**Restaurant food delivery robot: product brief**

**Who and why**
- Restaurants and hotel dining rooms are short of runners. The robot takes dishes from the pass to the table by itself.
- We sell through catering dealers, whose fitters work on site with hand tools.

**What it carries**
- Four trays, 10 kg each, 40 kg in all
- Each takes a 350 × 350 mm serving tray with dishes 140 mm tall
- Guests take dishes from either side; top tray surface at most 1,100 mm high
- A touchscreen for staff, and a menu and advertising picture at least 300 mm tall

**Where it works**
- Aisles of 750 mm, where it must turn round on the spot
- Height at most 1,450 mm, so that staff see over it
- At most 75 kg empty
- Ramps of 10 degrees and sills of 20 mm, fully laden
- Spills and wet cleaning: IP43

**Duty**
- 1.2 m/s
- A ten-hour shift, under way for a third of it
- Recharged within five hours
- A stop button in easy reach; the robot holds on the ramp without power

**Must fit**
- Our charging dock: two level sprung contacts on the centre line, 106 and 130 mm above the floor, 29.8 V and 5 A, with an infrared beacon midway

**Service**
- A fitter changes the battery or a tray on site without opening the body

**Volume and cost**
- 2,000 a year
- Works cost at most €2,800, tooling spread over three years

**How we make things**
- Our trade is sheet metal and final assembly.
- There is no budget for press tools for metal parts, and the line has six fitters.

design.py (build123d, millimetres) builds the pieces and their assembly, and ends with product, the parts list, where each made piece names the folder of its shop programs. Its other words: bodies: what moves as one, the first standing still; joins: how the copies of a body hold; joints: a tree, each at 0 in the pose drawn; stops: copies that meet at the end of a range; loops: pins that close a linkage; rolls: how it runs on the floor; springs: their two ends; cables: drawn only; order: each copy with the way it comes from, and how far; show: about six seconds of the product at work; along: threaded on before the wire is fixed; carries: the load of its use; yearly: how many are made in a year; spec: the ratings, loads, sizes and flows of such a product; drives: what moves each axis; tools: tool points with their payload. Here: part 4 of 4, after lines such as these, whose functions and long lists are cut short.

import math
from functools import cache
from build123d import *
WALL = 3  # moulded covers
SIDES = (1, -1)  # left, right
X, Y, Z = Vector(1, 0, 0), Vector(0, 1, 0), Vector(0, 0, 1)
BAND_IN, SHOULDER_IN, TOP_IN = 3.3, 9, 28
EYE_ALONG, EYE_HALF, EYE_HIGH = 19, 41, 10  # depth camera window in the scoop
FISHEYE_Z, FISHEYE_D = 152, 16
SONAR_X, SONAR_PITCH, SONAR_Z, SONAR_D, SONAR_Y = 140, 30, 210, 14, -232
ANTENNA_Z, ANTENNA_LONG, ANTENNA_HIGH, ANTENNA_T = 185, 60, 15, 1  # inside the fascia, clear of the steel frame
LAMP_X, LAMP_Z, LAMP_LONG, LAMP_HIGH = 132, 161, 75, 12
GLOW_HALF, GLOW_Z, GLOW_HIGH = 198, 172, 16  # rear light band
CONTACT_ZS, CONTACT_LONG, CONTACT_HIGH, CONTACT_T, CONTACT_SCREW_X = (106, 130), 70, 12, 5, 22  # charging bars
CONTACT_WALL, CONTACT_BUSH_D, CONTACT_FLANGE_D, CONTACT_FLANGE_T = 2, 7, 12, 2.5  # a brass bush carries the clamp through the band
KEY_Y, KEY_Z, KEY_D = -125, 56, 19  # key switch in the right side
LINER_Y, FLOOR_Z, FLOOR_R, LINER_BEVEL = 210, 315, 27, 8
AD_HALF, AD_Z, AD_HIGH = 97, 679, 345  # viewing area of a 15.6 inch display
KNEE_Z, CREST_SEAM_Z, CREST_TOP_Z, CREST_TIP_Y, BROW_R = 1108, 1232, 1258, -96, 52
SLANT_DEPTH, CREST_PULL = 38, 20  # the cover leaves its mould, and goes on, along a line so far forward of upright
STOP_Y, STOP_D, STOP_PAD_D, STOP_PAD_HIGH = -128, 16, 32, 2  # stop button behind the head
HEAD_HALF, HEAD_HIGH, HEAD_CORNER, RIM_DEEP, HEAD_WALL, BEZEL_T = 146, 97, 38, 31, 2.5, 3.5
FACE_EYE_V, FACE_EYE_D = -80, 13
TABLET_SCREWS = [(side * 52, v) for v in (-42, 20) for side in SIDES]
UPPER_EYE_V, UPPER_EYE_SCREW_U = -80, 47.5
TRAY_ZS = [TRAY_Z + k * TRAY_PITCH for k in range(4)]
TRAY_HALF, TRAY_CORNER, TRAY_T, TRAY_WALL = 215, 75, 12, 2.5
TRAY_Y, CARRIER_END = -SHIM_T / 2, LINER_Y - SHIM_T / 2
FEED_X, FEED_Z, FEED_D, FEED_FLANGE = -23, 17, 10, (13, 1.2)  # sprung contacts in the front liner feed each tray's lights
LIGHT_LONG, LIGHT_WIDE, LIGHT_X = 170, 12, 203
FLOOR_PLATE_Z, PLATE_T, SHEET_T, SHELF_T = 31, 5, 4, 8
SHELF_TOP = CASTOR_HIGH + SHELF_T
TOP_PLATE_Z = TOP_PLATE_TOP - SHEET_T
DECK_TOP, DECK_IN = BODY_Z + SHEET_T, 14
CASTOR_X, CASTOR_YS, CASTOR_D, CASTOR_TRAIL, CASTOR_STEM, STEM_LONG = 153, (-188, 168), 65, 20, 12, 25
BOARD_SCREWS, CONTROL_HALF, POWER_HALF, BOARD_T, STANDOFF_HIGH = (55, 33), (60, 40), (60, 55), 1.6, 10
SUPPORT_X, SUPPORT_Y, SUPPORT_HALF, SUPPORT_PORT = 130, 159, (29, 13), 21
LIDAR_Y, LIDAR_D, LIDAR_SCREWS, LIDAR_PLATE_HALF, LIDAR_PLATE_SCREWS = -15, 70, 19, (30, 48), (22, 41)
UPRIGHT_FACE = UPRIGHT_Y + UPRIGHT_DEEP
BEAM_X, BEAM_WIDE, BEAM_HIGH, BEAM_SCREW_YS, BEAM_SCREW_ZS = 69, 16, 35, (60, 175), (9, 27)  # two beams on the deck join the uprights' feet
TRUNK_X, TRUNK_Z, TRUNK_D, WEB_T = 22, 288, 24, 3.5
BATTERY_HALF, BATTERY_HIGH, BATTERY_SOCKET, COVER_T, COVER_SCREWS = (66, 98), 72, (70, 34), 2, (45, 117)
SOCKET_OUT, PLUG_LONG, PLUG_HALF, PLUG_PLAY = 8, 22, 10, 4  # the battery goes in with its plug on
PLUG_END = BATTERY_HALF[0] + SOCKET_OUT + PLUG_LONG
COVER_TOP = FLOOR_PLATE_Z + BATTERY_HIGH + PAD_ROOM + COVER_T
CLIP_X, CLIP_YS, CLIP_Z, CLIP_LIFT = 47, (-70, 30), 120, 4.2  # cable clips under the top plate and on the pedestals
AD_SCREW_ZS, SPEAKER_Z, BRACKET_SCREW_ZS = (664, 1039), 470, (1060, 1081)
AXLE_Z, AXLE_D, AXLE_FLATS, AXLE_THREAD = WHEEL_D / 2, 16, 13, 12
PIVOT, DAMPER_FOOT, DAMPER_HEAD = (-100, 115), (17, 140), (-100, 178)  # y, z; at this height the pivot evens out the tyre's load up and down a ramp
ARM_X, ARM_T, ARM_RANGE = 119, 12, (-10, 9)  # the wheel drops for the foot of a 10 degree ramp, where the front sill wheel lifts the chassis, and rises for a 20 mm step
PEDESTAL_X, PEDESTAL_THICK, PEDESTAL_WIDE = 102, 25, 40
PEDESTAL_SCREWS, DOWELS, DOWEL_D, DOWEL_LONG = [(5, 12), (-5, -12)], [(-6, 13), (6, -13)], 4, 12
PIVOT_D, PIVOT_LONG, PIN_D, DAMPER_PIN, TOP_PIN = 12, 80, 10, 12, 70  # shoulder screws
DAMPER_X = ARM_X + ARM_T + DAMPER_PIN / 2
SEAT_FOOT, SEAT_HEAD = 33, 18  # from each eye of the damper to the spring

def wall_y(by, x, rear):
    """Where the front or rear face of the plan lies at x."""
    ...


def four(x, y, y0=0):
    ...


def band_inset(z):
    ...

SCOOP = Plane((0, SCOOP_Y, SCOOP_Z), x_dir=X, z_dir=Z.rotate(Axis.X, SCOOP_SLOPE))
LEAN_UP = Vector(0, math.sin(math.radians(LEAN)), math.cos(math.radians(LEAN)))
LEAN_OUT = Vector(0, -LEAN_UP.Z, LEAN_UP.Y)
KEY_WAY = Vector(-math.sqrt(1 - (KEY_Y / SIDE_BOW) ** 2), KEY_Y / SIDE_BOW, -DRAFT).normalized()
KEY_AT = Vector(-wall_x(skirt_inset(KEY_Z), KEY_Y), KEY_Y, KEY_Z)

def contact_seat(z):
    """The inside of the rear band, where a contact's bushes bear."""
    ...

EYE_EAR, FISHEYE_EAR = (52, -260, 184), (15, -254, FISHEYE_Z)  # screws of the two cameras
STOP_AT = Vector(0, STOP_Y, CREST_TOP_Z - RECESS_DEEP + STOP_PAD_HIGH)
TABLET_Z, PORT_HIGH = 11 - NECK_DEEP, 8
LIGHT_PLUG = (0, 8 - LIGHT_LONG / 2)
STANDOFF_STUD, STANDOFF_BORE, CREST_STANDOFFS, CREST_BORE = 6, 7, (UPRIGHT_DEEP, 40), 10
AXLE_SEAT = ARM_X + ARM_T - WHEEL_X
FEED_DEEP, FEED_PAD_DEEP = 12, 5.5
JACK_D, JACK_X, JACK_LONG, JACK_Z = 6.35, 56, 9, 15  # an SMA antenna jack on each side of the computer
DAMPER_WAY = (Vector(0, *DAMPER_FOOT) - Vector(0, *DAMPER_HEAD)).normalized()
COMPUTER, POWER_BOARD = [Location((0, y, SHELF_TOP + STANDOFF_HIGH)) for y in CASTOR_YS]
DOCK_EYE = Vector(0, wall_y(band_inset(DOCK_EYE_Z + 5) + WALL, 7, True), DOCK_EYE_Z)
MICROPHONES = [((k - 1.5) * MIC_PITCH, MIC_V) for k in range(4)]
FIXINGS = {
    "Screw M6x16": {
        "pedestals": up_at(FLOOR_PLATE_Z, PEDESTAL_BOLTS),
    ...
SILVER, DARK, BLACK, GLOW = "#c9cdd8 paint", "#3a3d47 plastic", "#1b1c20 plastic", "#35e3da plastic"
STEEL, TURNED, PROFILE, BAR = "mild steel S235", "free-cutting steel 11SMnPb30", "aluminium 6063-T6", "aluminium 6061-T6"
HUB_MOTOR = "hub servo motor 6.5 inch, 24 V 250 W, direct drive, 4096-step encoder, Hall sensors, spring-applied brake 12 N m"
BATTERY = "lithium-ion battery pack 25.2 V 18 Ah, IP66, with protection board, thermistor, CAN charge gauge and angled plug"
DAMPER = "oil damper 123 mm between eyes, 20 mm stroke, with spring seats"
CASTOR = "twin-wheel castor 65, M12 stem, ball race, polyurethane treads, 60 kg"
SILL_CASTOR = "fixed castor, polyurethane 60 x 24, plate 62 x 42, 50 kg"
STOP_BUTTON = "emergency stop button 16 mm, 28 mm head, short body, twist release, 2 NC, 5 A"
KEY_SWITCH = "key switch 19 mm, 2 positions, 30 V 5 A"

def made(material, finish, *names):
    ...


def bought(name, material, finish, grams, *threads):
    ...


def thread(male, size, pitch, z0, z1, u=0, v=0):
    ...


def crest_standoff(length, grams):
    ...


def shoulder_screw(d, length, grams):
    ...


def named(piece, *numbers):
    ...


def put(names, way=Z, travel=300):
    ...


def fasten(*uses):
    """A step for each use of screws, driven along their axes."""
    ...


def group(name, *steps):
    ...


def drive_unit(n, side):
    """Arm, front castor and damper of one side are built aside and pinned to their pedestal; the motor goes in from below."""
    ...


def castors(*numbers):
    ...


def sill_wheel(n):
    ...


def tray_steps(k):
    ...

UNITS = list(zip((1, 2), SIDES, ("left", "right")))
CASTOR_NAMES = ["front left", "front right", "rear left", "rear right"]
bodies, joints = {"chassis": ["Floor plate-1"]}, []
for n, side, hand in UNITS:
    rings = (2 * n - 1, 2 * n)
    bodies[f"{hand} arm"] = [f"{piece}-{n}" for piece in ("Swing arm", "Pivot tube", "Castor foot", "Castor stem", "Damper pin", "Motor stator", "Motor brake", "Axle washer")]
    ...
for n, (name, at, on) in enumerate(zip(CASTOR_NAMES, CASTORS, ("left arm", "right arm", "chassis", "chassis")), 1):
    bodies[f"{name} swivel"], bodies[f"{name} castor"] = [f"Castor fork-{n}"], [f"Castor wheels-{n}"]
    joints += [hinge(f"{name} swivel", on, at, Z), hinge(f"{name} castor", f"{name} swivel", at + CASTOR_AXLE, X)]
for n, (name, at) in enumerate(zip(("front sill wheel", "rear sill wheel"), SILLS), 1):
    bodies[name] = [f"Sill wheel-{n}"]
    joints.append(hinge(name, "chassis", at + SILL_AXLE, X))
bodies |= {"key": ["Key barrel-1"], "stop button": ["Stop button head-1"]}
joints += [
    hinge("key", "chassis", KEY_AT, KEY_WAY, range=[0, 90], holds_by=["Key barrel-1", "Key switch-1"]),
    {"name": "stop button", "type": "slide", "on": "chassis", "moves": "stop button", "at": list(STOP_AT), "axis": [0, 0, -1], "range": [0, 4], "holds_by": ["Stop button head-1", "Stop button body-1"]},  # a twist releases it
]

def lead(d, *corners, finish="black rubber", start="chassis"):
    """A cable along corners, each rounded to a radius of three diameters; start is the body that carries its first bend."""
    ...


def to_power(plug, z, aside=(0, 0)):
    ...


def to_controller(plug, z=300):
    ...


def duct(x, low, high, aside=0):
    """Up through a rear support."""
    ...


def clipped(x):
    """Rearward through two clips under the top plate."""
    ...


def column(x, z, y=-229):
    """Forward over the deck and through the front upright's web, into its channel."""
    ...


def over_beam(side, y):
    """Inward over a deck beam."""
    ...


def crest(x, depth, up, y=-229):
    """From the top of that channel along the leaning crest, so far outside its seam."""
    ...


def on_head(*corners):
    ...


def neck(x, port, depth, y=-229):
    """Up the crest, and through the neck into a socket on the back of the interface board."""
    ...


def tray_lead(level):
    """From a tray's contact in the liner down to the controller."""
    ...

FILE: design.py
def light_lead(side, level):
    """Inside a tray, from its pad to a light board."""
    z, x, y = TRAY_ZS[level], FEED_X + 2 * side, FEED_PAD_DEEP - 1 - LINER_Y
    return lead(1.6, (x, y, z + FEED_Z - 4), (x, y, z + 5), (x + 8 * side, -184, z + 5), (side * 160, -184, z + 5), (side * LIGHT_X, -140, z + 5), (side * LIGHT_X, TRAY_Y + LIGHT_PLUG[1], z + 5.5))


OVER_Z = DECK_TOP + BEAM_HIGH + 5
PLUG_X, PLUG_TOP = PLUG_LONG / 2 - PLUG_END, FLOOR_PLATE_Z + BATTERY_SOCKET[1] + PLUG_HALF
DRIVE_PORT_X, DRIVE_PORT_Z = 53, COVER_TOP + 11.5
COMPUTER_BACK, COMPUTER_FRONT, COMPUTER_PORT_Z = CASTOR_YS[0] + 42, CASTOR_YS[0] - 41, SHELF_TOP + STANDOFF_HIGH + 15
ANTENNA_LEAD_X = 98  # each antenna's lead leaves its inner end
TABLET_TOP_V, TABLET_LOW_V = TABLET_SCREWS[-1][1], TABLET_SCREWS[0][1]
AD_SOCKET_Z = AD_Z + AD_HIGH / 2 + 60
EYE_BACK = SCOOP.from_local_coords((10, EYE_ALONG, -23))
STOP_PIN_Z = STOP_AT.Z - 24
STOP_UP = (STOP_PIN_Z - KNEE_Z + 6 * LEAN_OUT.Z) / LEAN_UP.Z
MOTOR_LEAD_Y, LUG_OUT = PIVOT[0] + PEDESTAL_WIDE / 2 + CLIP_LIFT, CONTACT_FLANGE_T + 2.4
RED = "red rubber"

# Rails
#   25.2 V, 30 A fuse: battery -> power board -> stop relay -> servo drive (15 A a motor, 30 A peak), 4 mm2 leads on XT60 plugs.
#   25.2 V, 1.5 A, stop circuit: 7.5 A fuse -> key switch -> stop button -> relay coil, the drive's enable input, both brake coils, and the drive's precharge.
#   29.8 V, 5 A in: charging contacts -> diodes and 7.5 A fuse -> 29.4 V at the battery, full within five hours with the key off; the diodes, with a resistor that drains their leakage, keep the contacts dead. No mains aboard, and the frame is no conductor.
#   12 V, 3 A, base: 7.5 A fuse -> key switch -> step-down U2 -> computer, front and rear LED strips.
#   12 V, 3 A, body: 7.5 A fuse -> key switch -> step-down U1 -> controller board -> interface board, advertising screen, and tray lights through a 0.2 A resettable fuse each.
#   5 V: the computer's USB for nose camera, fisheye and ultrasonic sensors; the interface board's for upper camera, face camera and microphones.
# Drivers and inputs
#   Hub motors, with encoder and Hall sensors: one channel of the servo drive each, by one cable through the hollow axle.
#   Brakes: two cores of that cable go on to the power board; a MOSFET of the controller releases them, to drive or to be pushed. They close whenever the robot stands or loses power.
#   Stop button: contact 1 at once drops the brakes, disables the drive and opens the relay, with no software; contact 2 tells the controller.
#   Relay: a MOSFET of the controller closes it after a reset on the touchscreen, once the drive is precharged. The controller reads the voltages behind button and relay, and so finds a welded contact.
#   Docking: the controller reads the dock receiver and the contacts' voltage; the battery reports charge, current and temperature.
#   Tray lights, base lamps and advertising screen: MOSFETs of the controller. Lidar: 12 V and data from the computer.
#   CAN joins computer, servo drive, battery and controller; Ethernet joins computer and interface board, which drives both screens and the loudspeaker.
#   Wi-Fi and 4G: one antenna each, by its coaxial lead to an SMA jack of the computer.
# On each board, only leads of one function share a kind of plug. Each lead is tied along its way; most plugs, the ties and the single cores aren't drawn
cables = [
    # Supply; the battery's leads are long enough to lower it until its plug can be pulled
    *(
        lead(4.5, *((PLUG_X + 4, BATTERY_SOCKET[0] - 2.6 * way, z) for z in (PLUG_TOP, 153 + 3 * way)), *to_power("battery", 153 + 3 * way, (0, 3.6 * way)), finish=finish)
        for way, finish in ((-1, RED), (1, "black rubber"))
    ),
    lead(3, *((PLUG_X - 4, BATTERY_SOCKET[0], z) for z in (PLUG_TOP, DRIVE_PORT_Z)), (-78, 32, DRIVE_PORT_Z), (-DRIVE_PORT_X, 32, DRIVE_PORT_Z)),
    *(lead(4.5, (DRIVE_PORT_X, 32 - 3 * way, DRIVE_PORT_Z), (76 + 3 * way, 32 - 3 * way, DRIVE_PORT_Z), (70 + 3 * way, 90, 156 + 3 * way), *to_power("drive", 156 + 3 * way, (0, 3.6 * way)), finish=finish) for way, finish in ((-1, RED), (1, "black rubber"))),
    *(
        lead(3, (CONTACT_SCREW_X - 18, contact_seat(z) - LUG_OUT, z), (-8, contact_seat(z) - LUG_OUT, z), (-56, 228, z), (-56, 226, 153 - 3 * way), *to_power("charge", 153 - 3 * way, (0, 2.5 * way)), finish=finish)
        for z, way, finish in zip(CONTACT_ZS, SIDES, ("black rubber", RED))
    ),
    lead(4, KEY_AT - KEY_WAY * 28, KEY_AT - KEY_WAY * 44, (-194, -130, 186), (-60, -130, 186), *clipped(-54.5), *to_power("key", 186)),
    lead(4, (36, COMPUTER_BACK, COMPUTER_PORT_Z), (36, -120, COMPUTER_PORT_Z), (36, -120, 180), *clipped(51), *to_power("computer", 180)),
    lead(5, *to_power("body", 165)[::-1], *duct(SUPPORT_X - 4, 165, OVER_Z), *over_beam(1, 90), *to_controller("supply", 298)),
    # Motors: each lead follows its arm in a loop to a clip beside the pivot
    *(
        lead(5.5, (side * (ARM_X - 20), 0, AXLE_Z), (side * 72, 0, AXLE_Z), *((side * PEDESTAL_X, MOTOR_LEAD_Y, z) for z in (AXLE_Z, 160)), (side * 84, 0, DRIVE_PORT_Z + 6), (side * DRIVE_PORT_X, 0, DRIVE_PORT_Z), start=f"{hand} arm")
        for _, side, hand in UNITS
    ),
    *(lead(2.4, (side * (DRIVE_PORT_X + 4), 3, DRIVE_PORT_Z), (side * (DRIVE_PORT_X + 4), 3, 142), *to_power(f"{hand} brake", 142)) for _, side, hand in UNITS),
    # Stop circuit
    lead(2.4, (DRIVE_PORT_X, -32, DRIVE_PORT_Z), (DRIVE_PORT_X + 10, -32, DRIVE_PORT_Z), (DRIVE_PORT_X + 10, -32, 147), *to_power("enable", 147), finish="yellow rubber"),
    lead(3, *to_power("stop", 150)[::-1], *duct(SUPPORT_X + 4, 150, 290), (110, 100, 290), (100, -110, 290), *over_beam(1, -148), *column(21, 281), *crest(21, -6, STOP_UP), (3.5, STOP_Y - 3.5, STOP_PIN_Z), finish="yellow rubber"),
    lead(3, *to_controller("stop")[::-1], (-48, -130, 286), *column(-21, 281), *crest(-21, -6, STOP_UP), (-3.5, STOP_Y - 3.5, STOP_PIN_Z), finish="yellow rubber"),
    lead(4.5, *to_power("link", 160)[::-1], *duct(-SUPPORT_X - 4, 160, OVER_Z, 5), *over_beam(-1, 110), *to_controller("link", 298)),
    lead(2, DOCK_EYE - Y * 5, DOCK_EYE - Y * 16, (0, DOCK_EYE.Y - 16, 142), *to_power("dock", 142)),
    # Data
    lead(3.5, (-36, COMPUTER_BACK, COMPUTER_PORT_Z), (-36, -112, COMPUTER_PORT_Z), (-70, -80, DRIVE_PORT_Z), (-70, -32, DRIVE_PORT_Z), (-DRIVE_PORT_X, -32, DRIVE_PORT_Z)),
    lead(3.5, (0, COMPUTER_BACK, COMPUTER_PORT_Z), (0, -120, COMPUTER_PORT_Z), (0, -120, 176), (-44, -120, 176), *clipped(-44), (-44, SUPPORT_Y + 4, 170), *duct(4 - SUPPORT_X, 170, OVER_Z), *over_beam(-1, 124), *to_controller("bus", 298)),
    lead(4.5, (-18, COMPUTER_BACK, COMPUTER_PORT_Z), (-18, -128, COMPUTER_PORT_Z), (-18, -128, 170), (-49, -128, 170), *clipped(-49), (-60, SUPPORT_Y - 18, 164), *duct(-4 - SUPPORT_X, 164, 290, -2), (-110, 60, 290), (-104, -100, 290), *over_beam(-1, -148), *column(-15.5, TRUNK_Z, -228), *neck(-15.5, 1, 0, -228), finish="blue rubber"),
    *(
        lead(1.8, (x, wall_y(SHOULDER_IN + WALL + ANTENNA_T / 2, x, False), ANTENNA_Z), (x, CASTOR_YS[0], ANTENNA_Z), *((COMPUTER * Pos(u, 0, JACK_Z)).position for u in (x, jack)))
        for x, jack in ((side * ANTENNA_LEAD_X, side * JACK_X) for side in SIDES)
    ),
    # Sensors and lamps of the base
    lead(4, (0, LIDAR_Y, TOP_PLATE_Z + 4), (0, LIDAR_Y, 182), (18, -120, 182), (18, -120, COMPUTER_PORT_Z), (18, COMPUTER_BACK, COMPUTER_PORT_Z)),
    lead(3.5, EYE_BACK, EYE_BACK - SCOOP.z_dir * 18, (10, -250, COMPUTER_PORT_Z), (10, COMPUTER_FRONT, COMPUTER_PORT_Z)),
    lead(2.4, (0, FISHEYE_EAR[1] + 5, FISHEYE_Z), (0, -237, FISHEYE_Z), (-10, -246, COMPUTER_PORT_Z), (-10, COMPUTER_FRONT, COMPUTER_PORT_Z)),
    *(
        lead(3, (side * SONAR_X - 14, SONAR_Y + 6, SONAR_Z), (side * SONAR_X - 14, -204, SONAR_Z), (side * 40, -204, SONAR_Z), (side * 40, -228, SONAR_Z), (side * 30, -246, COMPUTER_PORT_Z), (side * 30, COMPUTER_FRONT, COMPUTER_PORT_Z))
        for side in SIDES
    ),
    *(
        lead(2.4, (side * 110, wall_y(SHOULDER_IN + WALL + 2, 110, False), LAMP_Z), (side * 110, -230, LAMP_Z), (side * 50, -200, 181), *clipped(side * 39.5), *to_power(f"{hand} lamp", 174))
        for _, side, hand in UNITS
    ),
    lead(2.4, (0, wall_y(band_inset(GLOW_Z) + WALL + 2.2, 0, True), GLOW_Z), *to_power("rear lamp", GLOW_Z)),
    # Column and head
    lead(4, *to_controller("head")[::-1], (44, -130, 294), *column(15.5, TRUNK_Z, -228), *neck(15.5, 2, 0, -228)),
    lead(3, *to_controller("screen", 294)[::-1], (54, -112, 285), *column(16.5, 283, -234), (16.5, -234, AD_SOCKET_Z - 26), (6, -234, AD_SOCKET_Z - 8)),
    lead(3.5, (-6, 4 - UPRIGHT_FACE, AD_SOCKET_Z + 8), (-6, 4 - UPRIGHT_FACE, AD_SOCKET_Z + 26), *neck(-6, 0, 8, 4 - UPRIGHT_FACE)),
    lead(2.4, (34, -UPRIGHT_FACE, SPEAKER_Z), (34, -226, SPEAKER_Z), *neck(34, 3, 8, -226)),
    *(lead(1.2, *on_head((u, v, -BEZEL_T - 3), (u, v, -15), (u / 18, TABLET_TOP_V, -15), (u / 18, TABLET_TOP_V, TABLET_Z + 8))) for u, v in MICROPHONES),
    lead(2, *on_head((-9, FACE_EYE_V, -BEZEL_T - 5), (-9, FACE_EYE_V, -20), (0, TABLET_LOW_V, -24), (0, TABLET_LOW_V, TABLET_Z + 6))),
    lead(1, *on_head((-8, -30, -BEZEL_T - 9), (-8, -30, -22), (-20, TABLET_LOW_V, -28), (-20, TABLET_LOW_V, TABLET_Z + 6)), finish="white plastic"),
    lead(3, *on_head((0, UPPER_EYE_V, -RIM_DEEP - HEAD_WALL - 4), (0, UPPER_EYE_V, -20), (20, TABLET_LOW_V, -20), (20, TABLET_LOW_V, TABLET_Z + 6))),
    # Tray lights
    *(tray_lead(level) for level in range(len(TRAY_ZS))),
    *(light_lead(side, level) for side in SIDES for level in range(len(TRAY_ZS))),
]

product = {
    "name": "Four-tray restaurant delivery robot",
    "yearly": 2000,
    "pieces": {
        **made(STEEL, "black paint", "Floor plate", "Castor plate", "Sill plate", "Top plate", "Deck", "Swing arm", "Pivot tube", "Castor foot", "Fascia bracket", "Battery hatch"),
        **made(STEEL, "zinc steel", "Side bracket", "Battery cover", "Head bracket", "Lidar plate"),
        **made(TURNED, "zinc steel", "Spacer", "Pillar"),
        **made(TURNED, "blackened steel", "Front post"),
        **made(PROFILE, "black paint", "Rear support"),
        **made(PROFILE, "aluminium", "Front upright", "Rear upright"),
        **made("aluminium 5052-H32", "#3a3d47 paint", "Tray carrier", "Service lid"),
        **made(BAR, "aluminium", "Pedestal", "Deck beam"),
        **made("stainless steel 304", "stainless steel", "Tray shim"),
        **made("brass C360", "nickel", "Contact bush"),
        **made("spring steel", "red paint", "Spring"),
        **made("brass C260", "nickel", "Charging contact"),
        **made("foam", "black foam", "Battery pad", "Lid gasket", "Top seal", "Camera gasket"),
        **made("PC-ABS", SILVER, "Front band", "Rear band", "Side rail", "Front shell", "Rear shell", "Front panel", "Crest cover", "Head rim"),
        **made("PC-ABS", DARK, "Front skirt", "Rear skirt", "Front top", "Rear top", "Fascia", "Pan", "Left insert", "Right insert"),
        **made("PC-ABS", DARK, "Floor liner", "Front liner", "Rear liner", "Crest liner", "Tray"),
        **made("PC-ABS", BLACK, "Bezel", "Head back"),
        **made("PC", GLOW, "Tray lens", "Left lens", "Right lens", "Rear lens"),
        **made("FR4", "green plastic", "Power board", "Controller board", "Light board"),
        "Motor stator": bought(HUB_MOTOR, "steel", "copper", 1550, thread(True, AXLE_THREAD, 1.75, AXLE_SEAT - ARM_T, AXLE_SEAT - ARM_T - 20)),
        "Motor rotor": bought(HUB_MOTOR, "aluminium", BLACK, 1100),
        "Motor tyre": bought(HUB_MOTOR, "rubber", "black rubber", 330),
        "Motor brake": bought(HUB_MOTOR, "steel", "zinc steel", 700),
        "Motor brake disc": bought(HUB_MOTOR, "aluminium", "aluminium", 70),
        "Motor bearing inner ring": bought(HUB_MOTOR, "steel", "steel", 14),
        "Motor bearing outer ring": bought(HUB_MOTOR, "steel", "steel", 25),
        "Damper body": bought(DAMPER, "aluminium", "black paint", 80),
        "Damper rod": bought(DAMPER, "steel", "chrome", 70),
        "Spring seat": bought(DAMPER, "steel", "zinc steel", 14),
        "Castor stem": bought(CASTOR, "steel", "zinc steel", 150, thread(True, CASTOR_STEM, 1.75, 0, STEM_LONG)),
        "Castor fork": bought(CASTOR, "aluminium", BLACK, 130),
        "Castor wheels": bought(CASTOR, "polyurethane", "black rubber", 190),
        "Sill fork": bought(SILL_CASTOR, "steel", "blackened steel", 120),
        "Sill wheel": bought(SILL_CASTOR, "polyurethane", "black rubber", 90),
        "Pivot bush": bought("flanged plain bush 12 x 14 x 12, flange 20, plastic", "filled pa6 with solid lubricant", "dark grey plastic", 0.9),
        "Pivot pin": shoulder_screw(PIVOT_D, PIVOT_LONG, 95),
        "Upper damper pin": shoulder_screw(PIN_D, TOP_PIN, 57),
        "Damper pin": shoulder_screw(PIN_D, DAMPER_PIN, 21),
        "Dowel": {"bought": f"ISO2338 {DOWEL_D}x{DOWEL_LONG}"},
        "Lock nut M8": {"bought": "ISO7040 M8"},
        "Lock nut M10": {"bought": "ISO7040 M10"},
        "Lock nut M12": {"bought": "ISO7040 M12"},
        "Axle washer": {"bought": "ISO7089 M12"},
        "Contact washer": {"bought": "ISO7089 M4"},
        "Clinch nut": {"bought": "CLINCH M4"},
        "Board standoff": bought("male-female hexagon standoff M3 x 10 + 6, brass", "brass", "brass", 2, thread(True, 3, 0.5, 0, -STANDOFF_STUD), thread(False, 3, 0.5, STANDOFF_HIGH, STANDOFF_HIGH - STANDOFF_BORE)),
        "Short standoff": crest_standoff(CREST_STANDOFFS[0], 7),
        "Long standoff": crest_standoff(CREST_STANDOFFS[1], 13),
        "Battery": bought(BATTERY, "aluminium", "#2c4f9c paint", 3200),
        "Servo drive": bought("two-channel hub servo drive 24 V, 15 A a channel, 30 A peak, CAN, isolated enable input", "aluminium", "black paint", 450),
        "Computer": bought("fanless navigation computer 12 V 12 W, Wi-Fi, 4G, CAN, USB, Ethernet", "aluminium", "#6c7078 paint", 420),
        "Antenna": bought("self-adhesive flexible antenna 60 x 15, 700 to 2700 MHz, with 300 mm RG178 lead and SMA plug", "FR4", BLACK, 2),
        "Lidar": bought("single-line lidar 905 nm, 25 m, 12 V 2 W", "PC", BLACK, 190, *(thread(False, 3, 0.5, 0, 8, u, v) for u, v in four(LIDAR_SCREWS, LIDAR_SCREWS))),
        "Nose camera": bought("depth camera module 90 x 25 x 20, USB 5 V 2 W", "aluminium", BLACK, 70),
        "Upper camera": bought("depth camera 124 x 26 x 20, USB 5 V 2 W", "aluminium", "#24252a paint", 110, *(thread(False, 4, 0.7, 0, -10, u) for u in (-UPPER_EYE_SCREW_U, UPPER_EYE_SCREW_U))),
        "Fisheye camera": bought("fisheye camera module, USB 5 V 1 W", "FR4", BLACK, 12),
        "Ultrasonic sensor": bought("ultrasonic range module, two transducers, 5 V 0.1 W", "FR4", BLACK, 10),
        "Front LED strip": bought("self-adhesive LED strip 12 V 0.3 W, 44 mm", "FR4", "white plastic", 1),
        "Rear LED strip": bought("self-adhesive LED strip 12 V 1.5 W, 286 mm", "FR4", "white plastic", 6),
        "Advertising screen": bought("open-frame display 15.6 inch, 1920 x 1080, HDMI, 12 V 7 W", "glass", "#17130f plastic", 1400),
        "Touchscreen": bought("touchscreen panel 10.1 inch, 1280 x 720, LVDS, 12 V 3 W", "glass", "#26272b plastic", 330),
        "Interface board": bought("Android interface board with amplifier, 12 V 5 W", "FR4", "green plastic", 110),
        "Microphone": bought("electret microphone in a rubber boot, 6 x 3, with lead", "aluminium", BLACK, 0.3),
        "Face camera": bought("camera module 28 x 17, USB 5 V 0.5 W", "FR4", "#0c0c0e plastic", 4),
        "Loudspeaker": bought("boxed twin loudspeaker 100 x 46 x 18, 4 ohm, 5 W", "ABS", BLACK, 90),
        "Dock receiver": bought("infrared receiver module 38 kHz, 3.3 V, with lead", "FR4", BLACK, 2),
        "Tray contact": bought("sealed spring-pin connector, 2 poles, 10 mm, 12 V 2 A, 1.5 mm stroke, with lead", "pa6", BLACK, 2),
        "Tray pad": bought("target for a spring-pin connector, 2 gold lands, 10 mm, with leads", "pa6", BLACK, 1),
        "Panel mesh": bought("self-adhesive water-repellent loudspeaker mesh, 0.1 mm openings", "polyester", BLACK, 4),
        "Cable lug": bought("tubular crimp cable lug M4, 1.5 mm2", "copper", "tin", 1),
        "Grommet": bought("snap-in rubber grommet, hole 24, panel 3.5", "rubber", "black rubber", 1),
        "Cable clip": bought("self-adhesive cable clip 25 x 19, opening 20 x 6", "pa6", "grey plastic", 1),
        "Stop button body": bought(STOP_BUTTON, "pa6", "yellow plastic", 10, thread(True, STOP_D, 1, -0.5, -11)),
        "Stop button head": bought(STOP_BUTTON, "pa6", "red plastic", 8),
        "Stop button nut": bought(STOP_BUTTON, "pa6", "grey plastic", 1, thread(False, STOP_D, 1, 0, 3.5)),
        "Key switch": bought(KEY_SWITCH, "zinc", "chrome", 30, thread(True, KEY_D, 1, -0.5, -13)),
        "Key barrel": bought(KEY_SWITCH, "zinc", "chrome", 10),
        "Key switch nut": bought(KEY_SWITCH, "brass", "chrome", 4, thread(False, KEY_D, 1, 0, 3.5)),
        **{name: {"bought": name.replace("Tapping screw", "TAPPING").replace("Screw", "ISO7380"), "finish": "blackened steel"} for name in FIXINGS},
    },
    "bodies": bodies,
    "joins": [
        *([f"{piece}-{n}", f"Swing arm-{n}", "weld"] for piece in ("Pivot tube", "Castor foot") for n in (1, 2)),  # MIG fillets
        *([f"Dowel-{k}", f"Pedestal-{(k + 1) // 2}", "press"] for k in range(1, 5)),
        *([f"Pivot bush-{k}", f"Pivot tube-{(k + 1) // 2}", "press"] for k in range(1, 5)),
        *([f"Grommet-{n}", "Front upright-1", "snap"] for n in (1, 2)),
        *([f"Clinch nut-{n}", "Battery cover-1", "press"] for n in range(1, 5)),
        # All of these are bonded with acrylic tape or their own adhesive backing
        ["Left insert-1", "Rear band-1", "glue"],
        ["Right insert-1", "Rear band-1", "glue"],
        ["Rear lens-1", "Rear band-1", "glue"],
        ["Rear LED strip-1", "Rear band-1", "glue"],
        ["Dock receiver-1", "Rear band-1", "glue"],
        ["Top seal-1", "Top plate-1", "glue"],
        ["Panel mesh-1", "Front panel-1", "glue"],
        *([f"Tray contact-{n}", "Front liner-1", "glue"] for n in range(1, 5)),
        *([f"Tray pad-{n}", f"Tray carrier-{n}", "glue"] for n in range(1, 5)),
        ["Left lens-1", "Fascia-1", "glue"],
        ["Right lens-1", "Fascia-1", "glue"],
        ["Front LED strip-1", "Left lens-1", "glue"],
        ["Front LED strip-2", "Right lens-1", "glue"],
        *([f"Antenna-{n}", "Fascia-1", "glue"] for n in (1, 2)),
        ["Camera gasket-1", "Nose camera-1", "glue"],
        ["Touchscreen-1", "Bezel-1", "glue"],
        *([name, "Bezel-1", "glue"] for name in ["Face camera-1", *named("Microphone", 1, 2, 3, 4)]),
        ["Battery pad-1", "Battery-1", "glue"],
        ["Lid gasket-1", "Floor liner-1", "glue"],
        *([f"Cable clip-{n}", holder, "glue"] for n, holder in enumerate(["Top plate-1"] * 4 + named("Pedestal", 1, 2), 1)),
        *([f"Tray lens-{k}", f"Tray-{(k + 1) // 2}", "glue"] for k in range(1, 9)),
        *([f"Light board-{k}", f"Tray carrier-{(k + 1) // 2}", "glue"] for k in range(1, 9)),
    ],
    "joints": joints,
    "loops": [{"between": [f"{hand} damper rod", f"{hand} arm"], "at": [side * DAMPER_X, *DAMPER_FOOT], "axis": [1, 0, 0]} for _, side, hand in UNITS],
    "stops": [{"joint": f"{hand} arm", "at": end, "between": [f"Damper rod-{n}", f"Damper body-{n}"]} for n, _, hand in UNITS for end in ARM_RANGE],
    "springs": [
        {"copy": f"Spring-{n}", "from": [f"{hand} damper", list(Vector(side * DAMPER_X, *DAMPER_HEAD) + DAMPER_WAY * SEAT_HEAD)], "to": [f"{hand} damper rod", list(Vector(side * DAMPER_X, *DAMPER_FOOT) - DAMPER_WAY * SEAT_FOOT)]}
        for n, side, hand in UNITS
    ],
    # With 40 kg aboard the tyres carry 400 N on the level, 430 N up a 10 degree ramp and 370 N down it. Speeding up at 0.8 m/s2 on the level asks 4.2 N m a wheel.
    "drives": [{"joint": f"{hand} wheel", "by": [f"Motor stator-{n}", f"Motor rotor-{n}"], "rated": 7, "peak": 18, "speed": 835, "brake": True} for n, _, hand in UNITS],  # 1.2 m/s
    # It also steers and turns on the spot, by the two wheels' speeds; only the straight run is given
    "rolls": {"along": [0, -1, 0], "wheels": [[f"{hand} wheel", f"Motor tyre-{n}"] for n, _, hand in UNITS] + [[f"{name} castor", f"Castor wheels-{n}"] for n, name in enumerate(CASTOR_NAMES, 1)]},
    "tools": [{"on": f"Tray-{n}", "at": [0, 0, z + TRAY_T], "payload_kg": 10} for n, z in enumerate(TRAY_ZS, 1)],
    "carries": [{"on": [f"Tray-{n}"], "newtons": 100} for n in range(1, 5)],
    "cables": cables,
    "order": [
        put("Floor plate-1"),
        *(step for n in (1, 2) for step in (group(f"pedestal {n}", put(f"Pedestal-{n}"), put(named("Dowel", 2 * n - 1, 2 * n), -Z, 20)), put(f"@pedestal {n}"))),
        *fasten("pedestals"),
        *drive_unit(1, 1),
        *drive_unit(2, -1),
        group("battery cover", put("Battery cover-1"), put(named("Clinch nut", 1, 2, 3, 4), -Z, 30)),
        put("@battery cover"),
        *fasten("battery cover"),
        put("Servo drive-1"),
        *fasten("drive"),
        put(named("Spacer", *range(1, 9))),
        *fasten("spacers"),
        group("front shelf", put("Sill plate-1"), put(named("Pillar", 1, 2)), *fasten("front pillars"), *sill_wheel(1), put(named("Board standoff", 1, 2, 3, 4)), put("Computer-1"), *fasten("computer")),
        put("@front shelf"),
        group("rear shelf", put("Castor plate-1"), put(named("Pillar", 3, 4)), *fasten("rear pillars"), *castors(3, 4), *sill_wheel(2), put(named("Board standoff", 5, 6, 7, 8)), put("Power board-1"), *fasten("power board")),
        put("@rear shelf"),
        *fasten("shelves"),
        put(named("Side bracket", 1, 2)),
        *fasten("side feet"),
        group("lidar", put("Lidar plate-1"), put("Lidar-1"), *fasten("lidar")),
        group("top", put("Top plate-1"), put(named("Front post", 1, 2) + named("Rear support", 1, 2)), *fasten("posts"), put("@lidar", -Z, 60), *fasten("lidar plate"), put(named("Cable clip", 1, 2, 3, 4), -Z, 30)),
        put("@top"),
        *fasten("top plate", "side heads"),
        put("Top seal-1", Z, 80),
        put("Front band-1", -Y, 320),
        group(
            "rear band",
            put("Rear band-1"),
            put("Rear lens-1", Y, 60),
            put(["Rear LED strip-1", "Dock receiver-1", *named("Contact bush", 1, 2, 3, 4)], -Y),
            put(named("Charging contact", 1, 2), Y, 30),
            put(named("Cable lug", 1, 2) + named("Contact washer", 1, 2), -Y),
            *fasten("contacts"),
        ),
        put("@rear band", Y, 320),
        *fasten("rear band"),
        put("Left insert-1", X, 80),
        put("Right insert-1", -X, 80),
        group("front skirt", put("Front skirt-1"), put(["Key switch-1", "Key barrel-1"], KEY_WAY, 50), put("Key switch nut-1", -KEY_WAY, 50)),
        put("@front skirt", -Y, 320),
        put("Rear skirt-1", Y, 320),
        *fasten("skirt", *(f"{cover} side {side}" for cover in ("skirt", "band") for side in SIDES)),
        group("nose camera", put("Nose camera-1"), put("Camera gasket-1", SCOOP.z_dir, 30)),
        group(
            "fascia",
            put("Fascia-1"),
            put(["Left lens-1", "Right lens-1", "Fisheye camera-1"] + named("Ultrasonic sensor", 1, 2), Y, 120),
            put(named("Front LED strip", 1, 2) + named("Antenna", 1, 2), Y, 120),
            put("@nose camera", -SCOOP.z_dir, 120),
            *fasten("sensors"),
            put(named("Fascia bracket", 1, 2), Y, 120),
            *fasten("fascia"),
        ),
        put("Front top-1"),
        put("Rear top-1"),
        put("@fascia", -Y, 160),
        *fasten("base top"),
        group(
            "deck",
            put("Deck-1"),
            put(named("Deck beam", 1, 2)),
            *fasten("beams"),
            put("Front upright-1", -Y, 60),
            put("Rear upright-1", Y, 60),
            *fasten("beam ends 1", "beam ends -1", "uprights"),
            put(named("Grommet", 1, 2), Y, 30),
            put("Pan-1", -Z),
            *fasten("pan"),
            put(named("Board standoff", 9, 10, 11, 12)),
        ),
        put("@deck"),
        *fasten("deck"),
        put(named("Side rail", 1, 2)),
        *fasten("rails"),
        put("Floor liner-1", Z, 850),
        *fasten("floor liner"),
        put("Controller board-1"),
        *fasten("controller"),
        put("Lid gasket-1"),
        put("Service lid-1"),
        *fasten("lid"),
        put(["Advertising screen-1", "Loudspeaker-1"], -Y, 100),
        *fasten("screen", "speaker"),
        group("panel", put("Front panel-1"), put("Panel mesh-1", Y, 40)),
        put("@panel", -Y, 100),
        *fasten("panel"),
        group("head bracket", put("Head bracket-1"), put(named("Short standoff", 1, 2), Y, 100), put(named("Long standoff", 1, 2), -LEAN_OUT, 100), *fasten("short standoffs", "long standoffs")),
        put("@head bracket", -Y, 150),
        *fasten("head bracket"),
        put("Front shell-1", -Y, 200),
        put("Rear shell-1", Y, 200),
        put("Crest cover-1", Z.rotate(Axis.X, CREST_PULL), 200),
        put(["Stop button body-1", "Stop button head-1"], Z, 50),
        put("Stop button nut-1", -Z, 50),
        group("face", put("Bezel-1"), put(["Touchscreen-1", "Face camera-1", *named("Microphone", 1, 2, 3, 4)], -LEAN_OUT, 50)),
        group(
            "head",
            put("Head back-1"),
            put("Upper camera-1", -LEAN_OUT, 50),
            put("Interface board-1", LEAN_OUT, 60),
            *fasten("upper camera", "tablet"),
            put("Head rim-1", LEAN_OUT, 60),
            put("@face", LEAN_OUT, 60),
            *fasten("head"),
        ),
        put("@head", LEAN_OUT, 120),
        *fasten("neck"),  # its four leads are plugged in now, from behind

        {"put": ["Crest liner-1"], "path": [list(LEAN_OUT * -8), [0, 150, 0], [400, 0, 0]]},
        *fasten("crest low", "crest high"),
        group("front liner", put("Front liner-1"), put(named("Tray contact", 1, 2, 3, 4), Y, 30)),
        {"put": ["@front liner"], "path": [[0, 150, 0], [500, 0, 0]]},
        *fasten("front liner"),
        {"put": ["Rear liner-1"], "path": [[0, -150, 0], [500, 0, 0]]},
        *fasten("rear liner"),
        *(step for k in range(4) for step in tray_steps(k)),
        group("battery", put("Battery-1"), put("Battery pad-1")),
        put("@battery", -Z, 120),  # on a stand
        put("Battery hatch-1", -Z, 40),
        *fasten("hatch"),
    ],
    "show": [
        {"move": {"key": 90}, "seconds": 0.3},
        {"light": True, "seconds": 0.3},
        {"move": {"roll": 1100}, "seconds": 2.4},
        {"move": {f"{name} swivel": 180 for name in CASTOR_NAMES}, "seconds": 0.8},
        {"move": {"roll": 0}, "seconds": 2.2},
        {"move": {"stop button": 4}, "seconds": 0.3},
    ],
    # Kerbs, seals and mesh keep out drips and spray from above; the wheel wells are open to the floor
    "spec": {"size": [490, 580, 1290], "grams": 66000, "volts": 25.2, "ip": 43, "run_hours": 10},
}
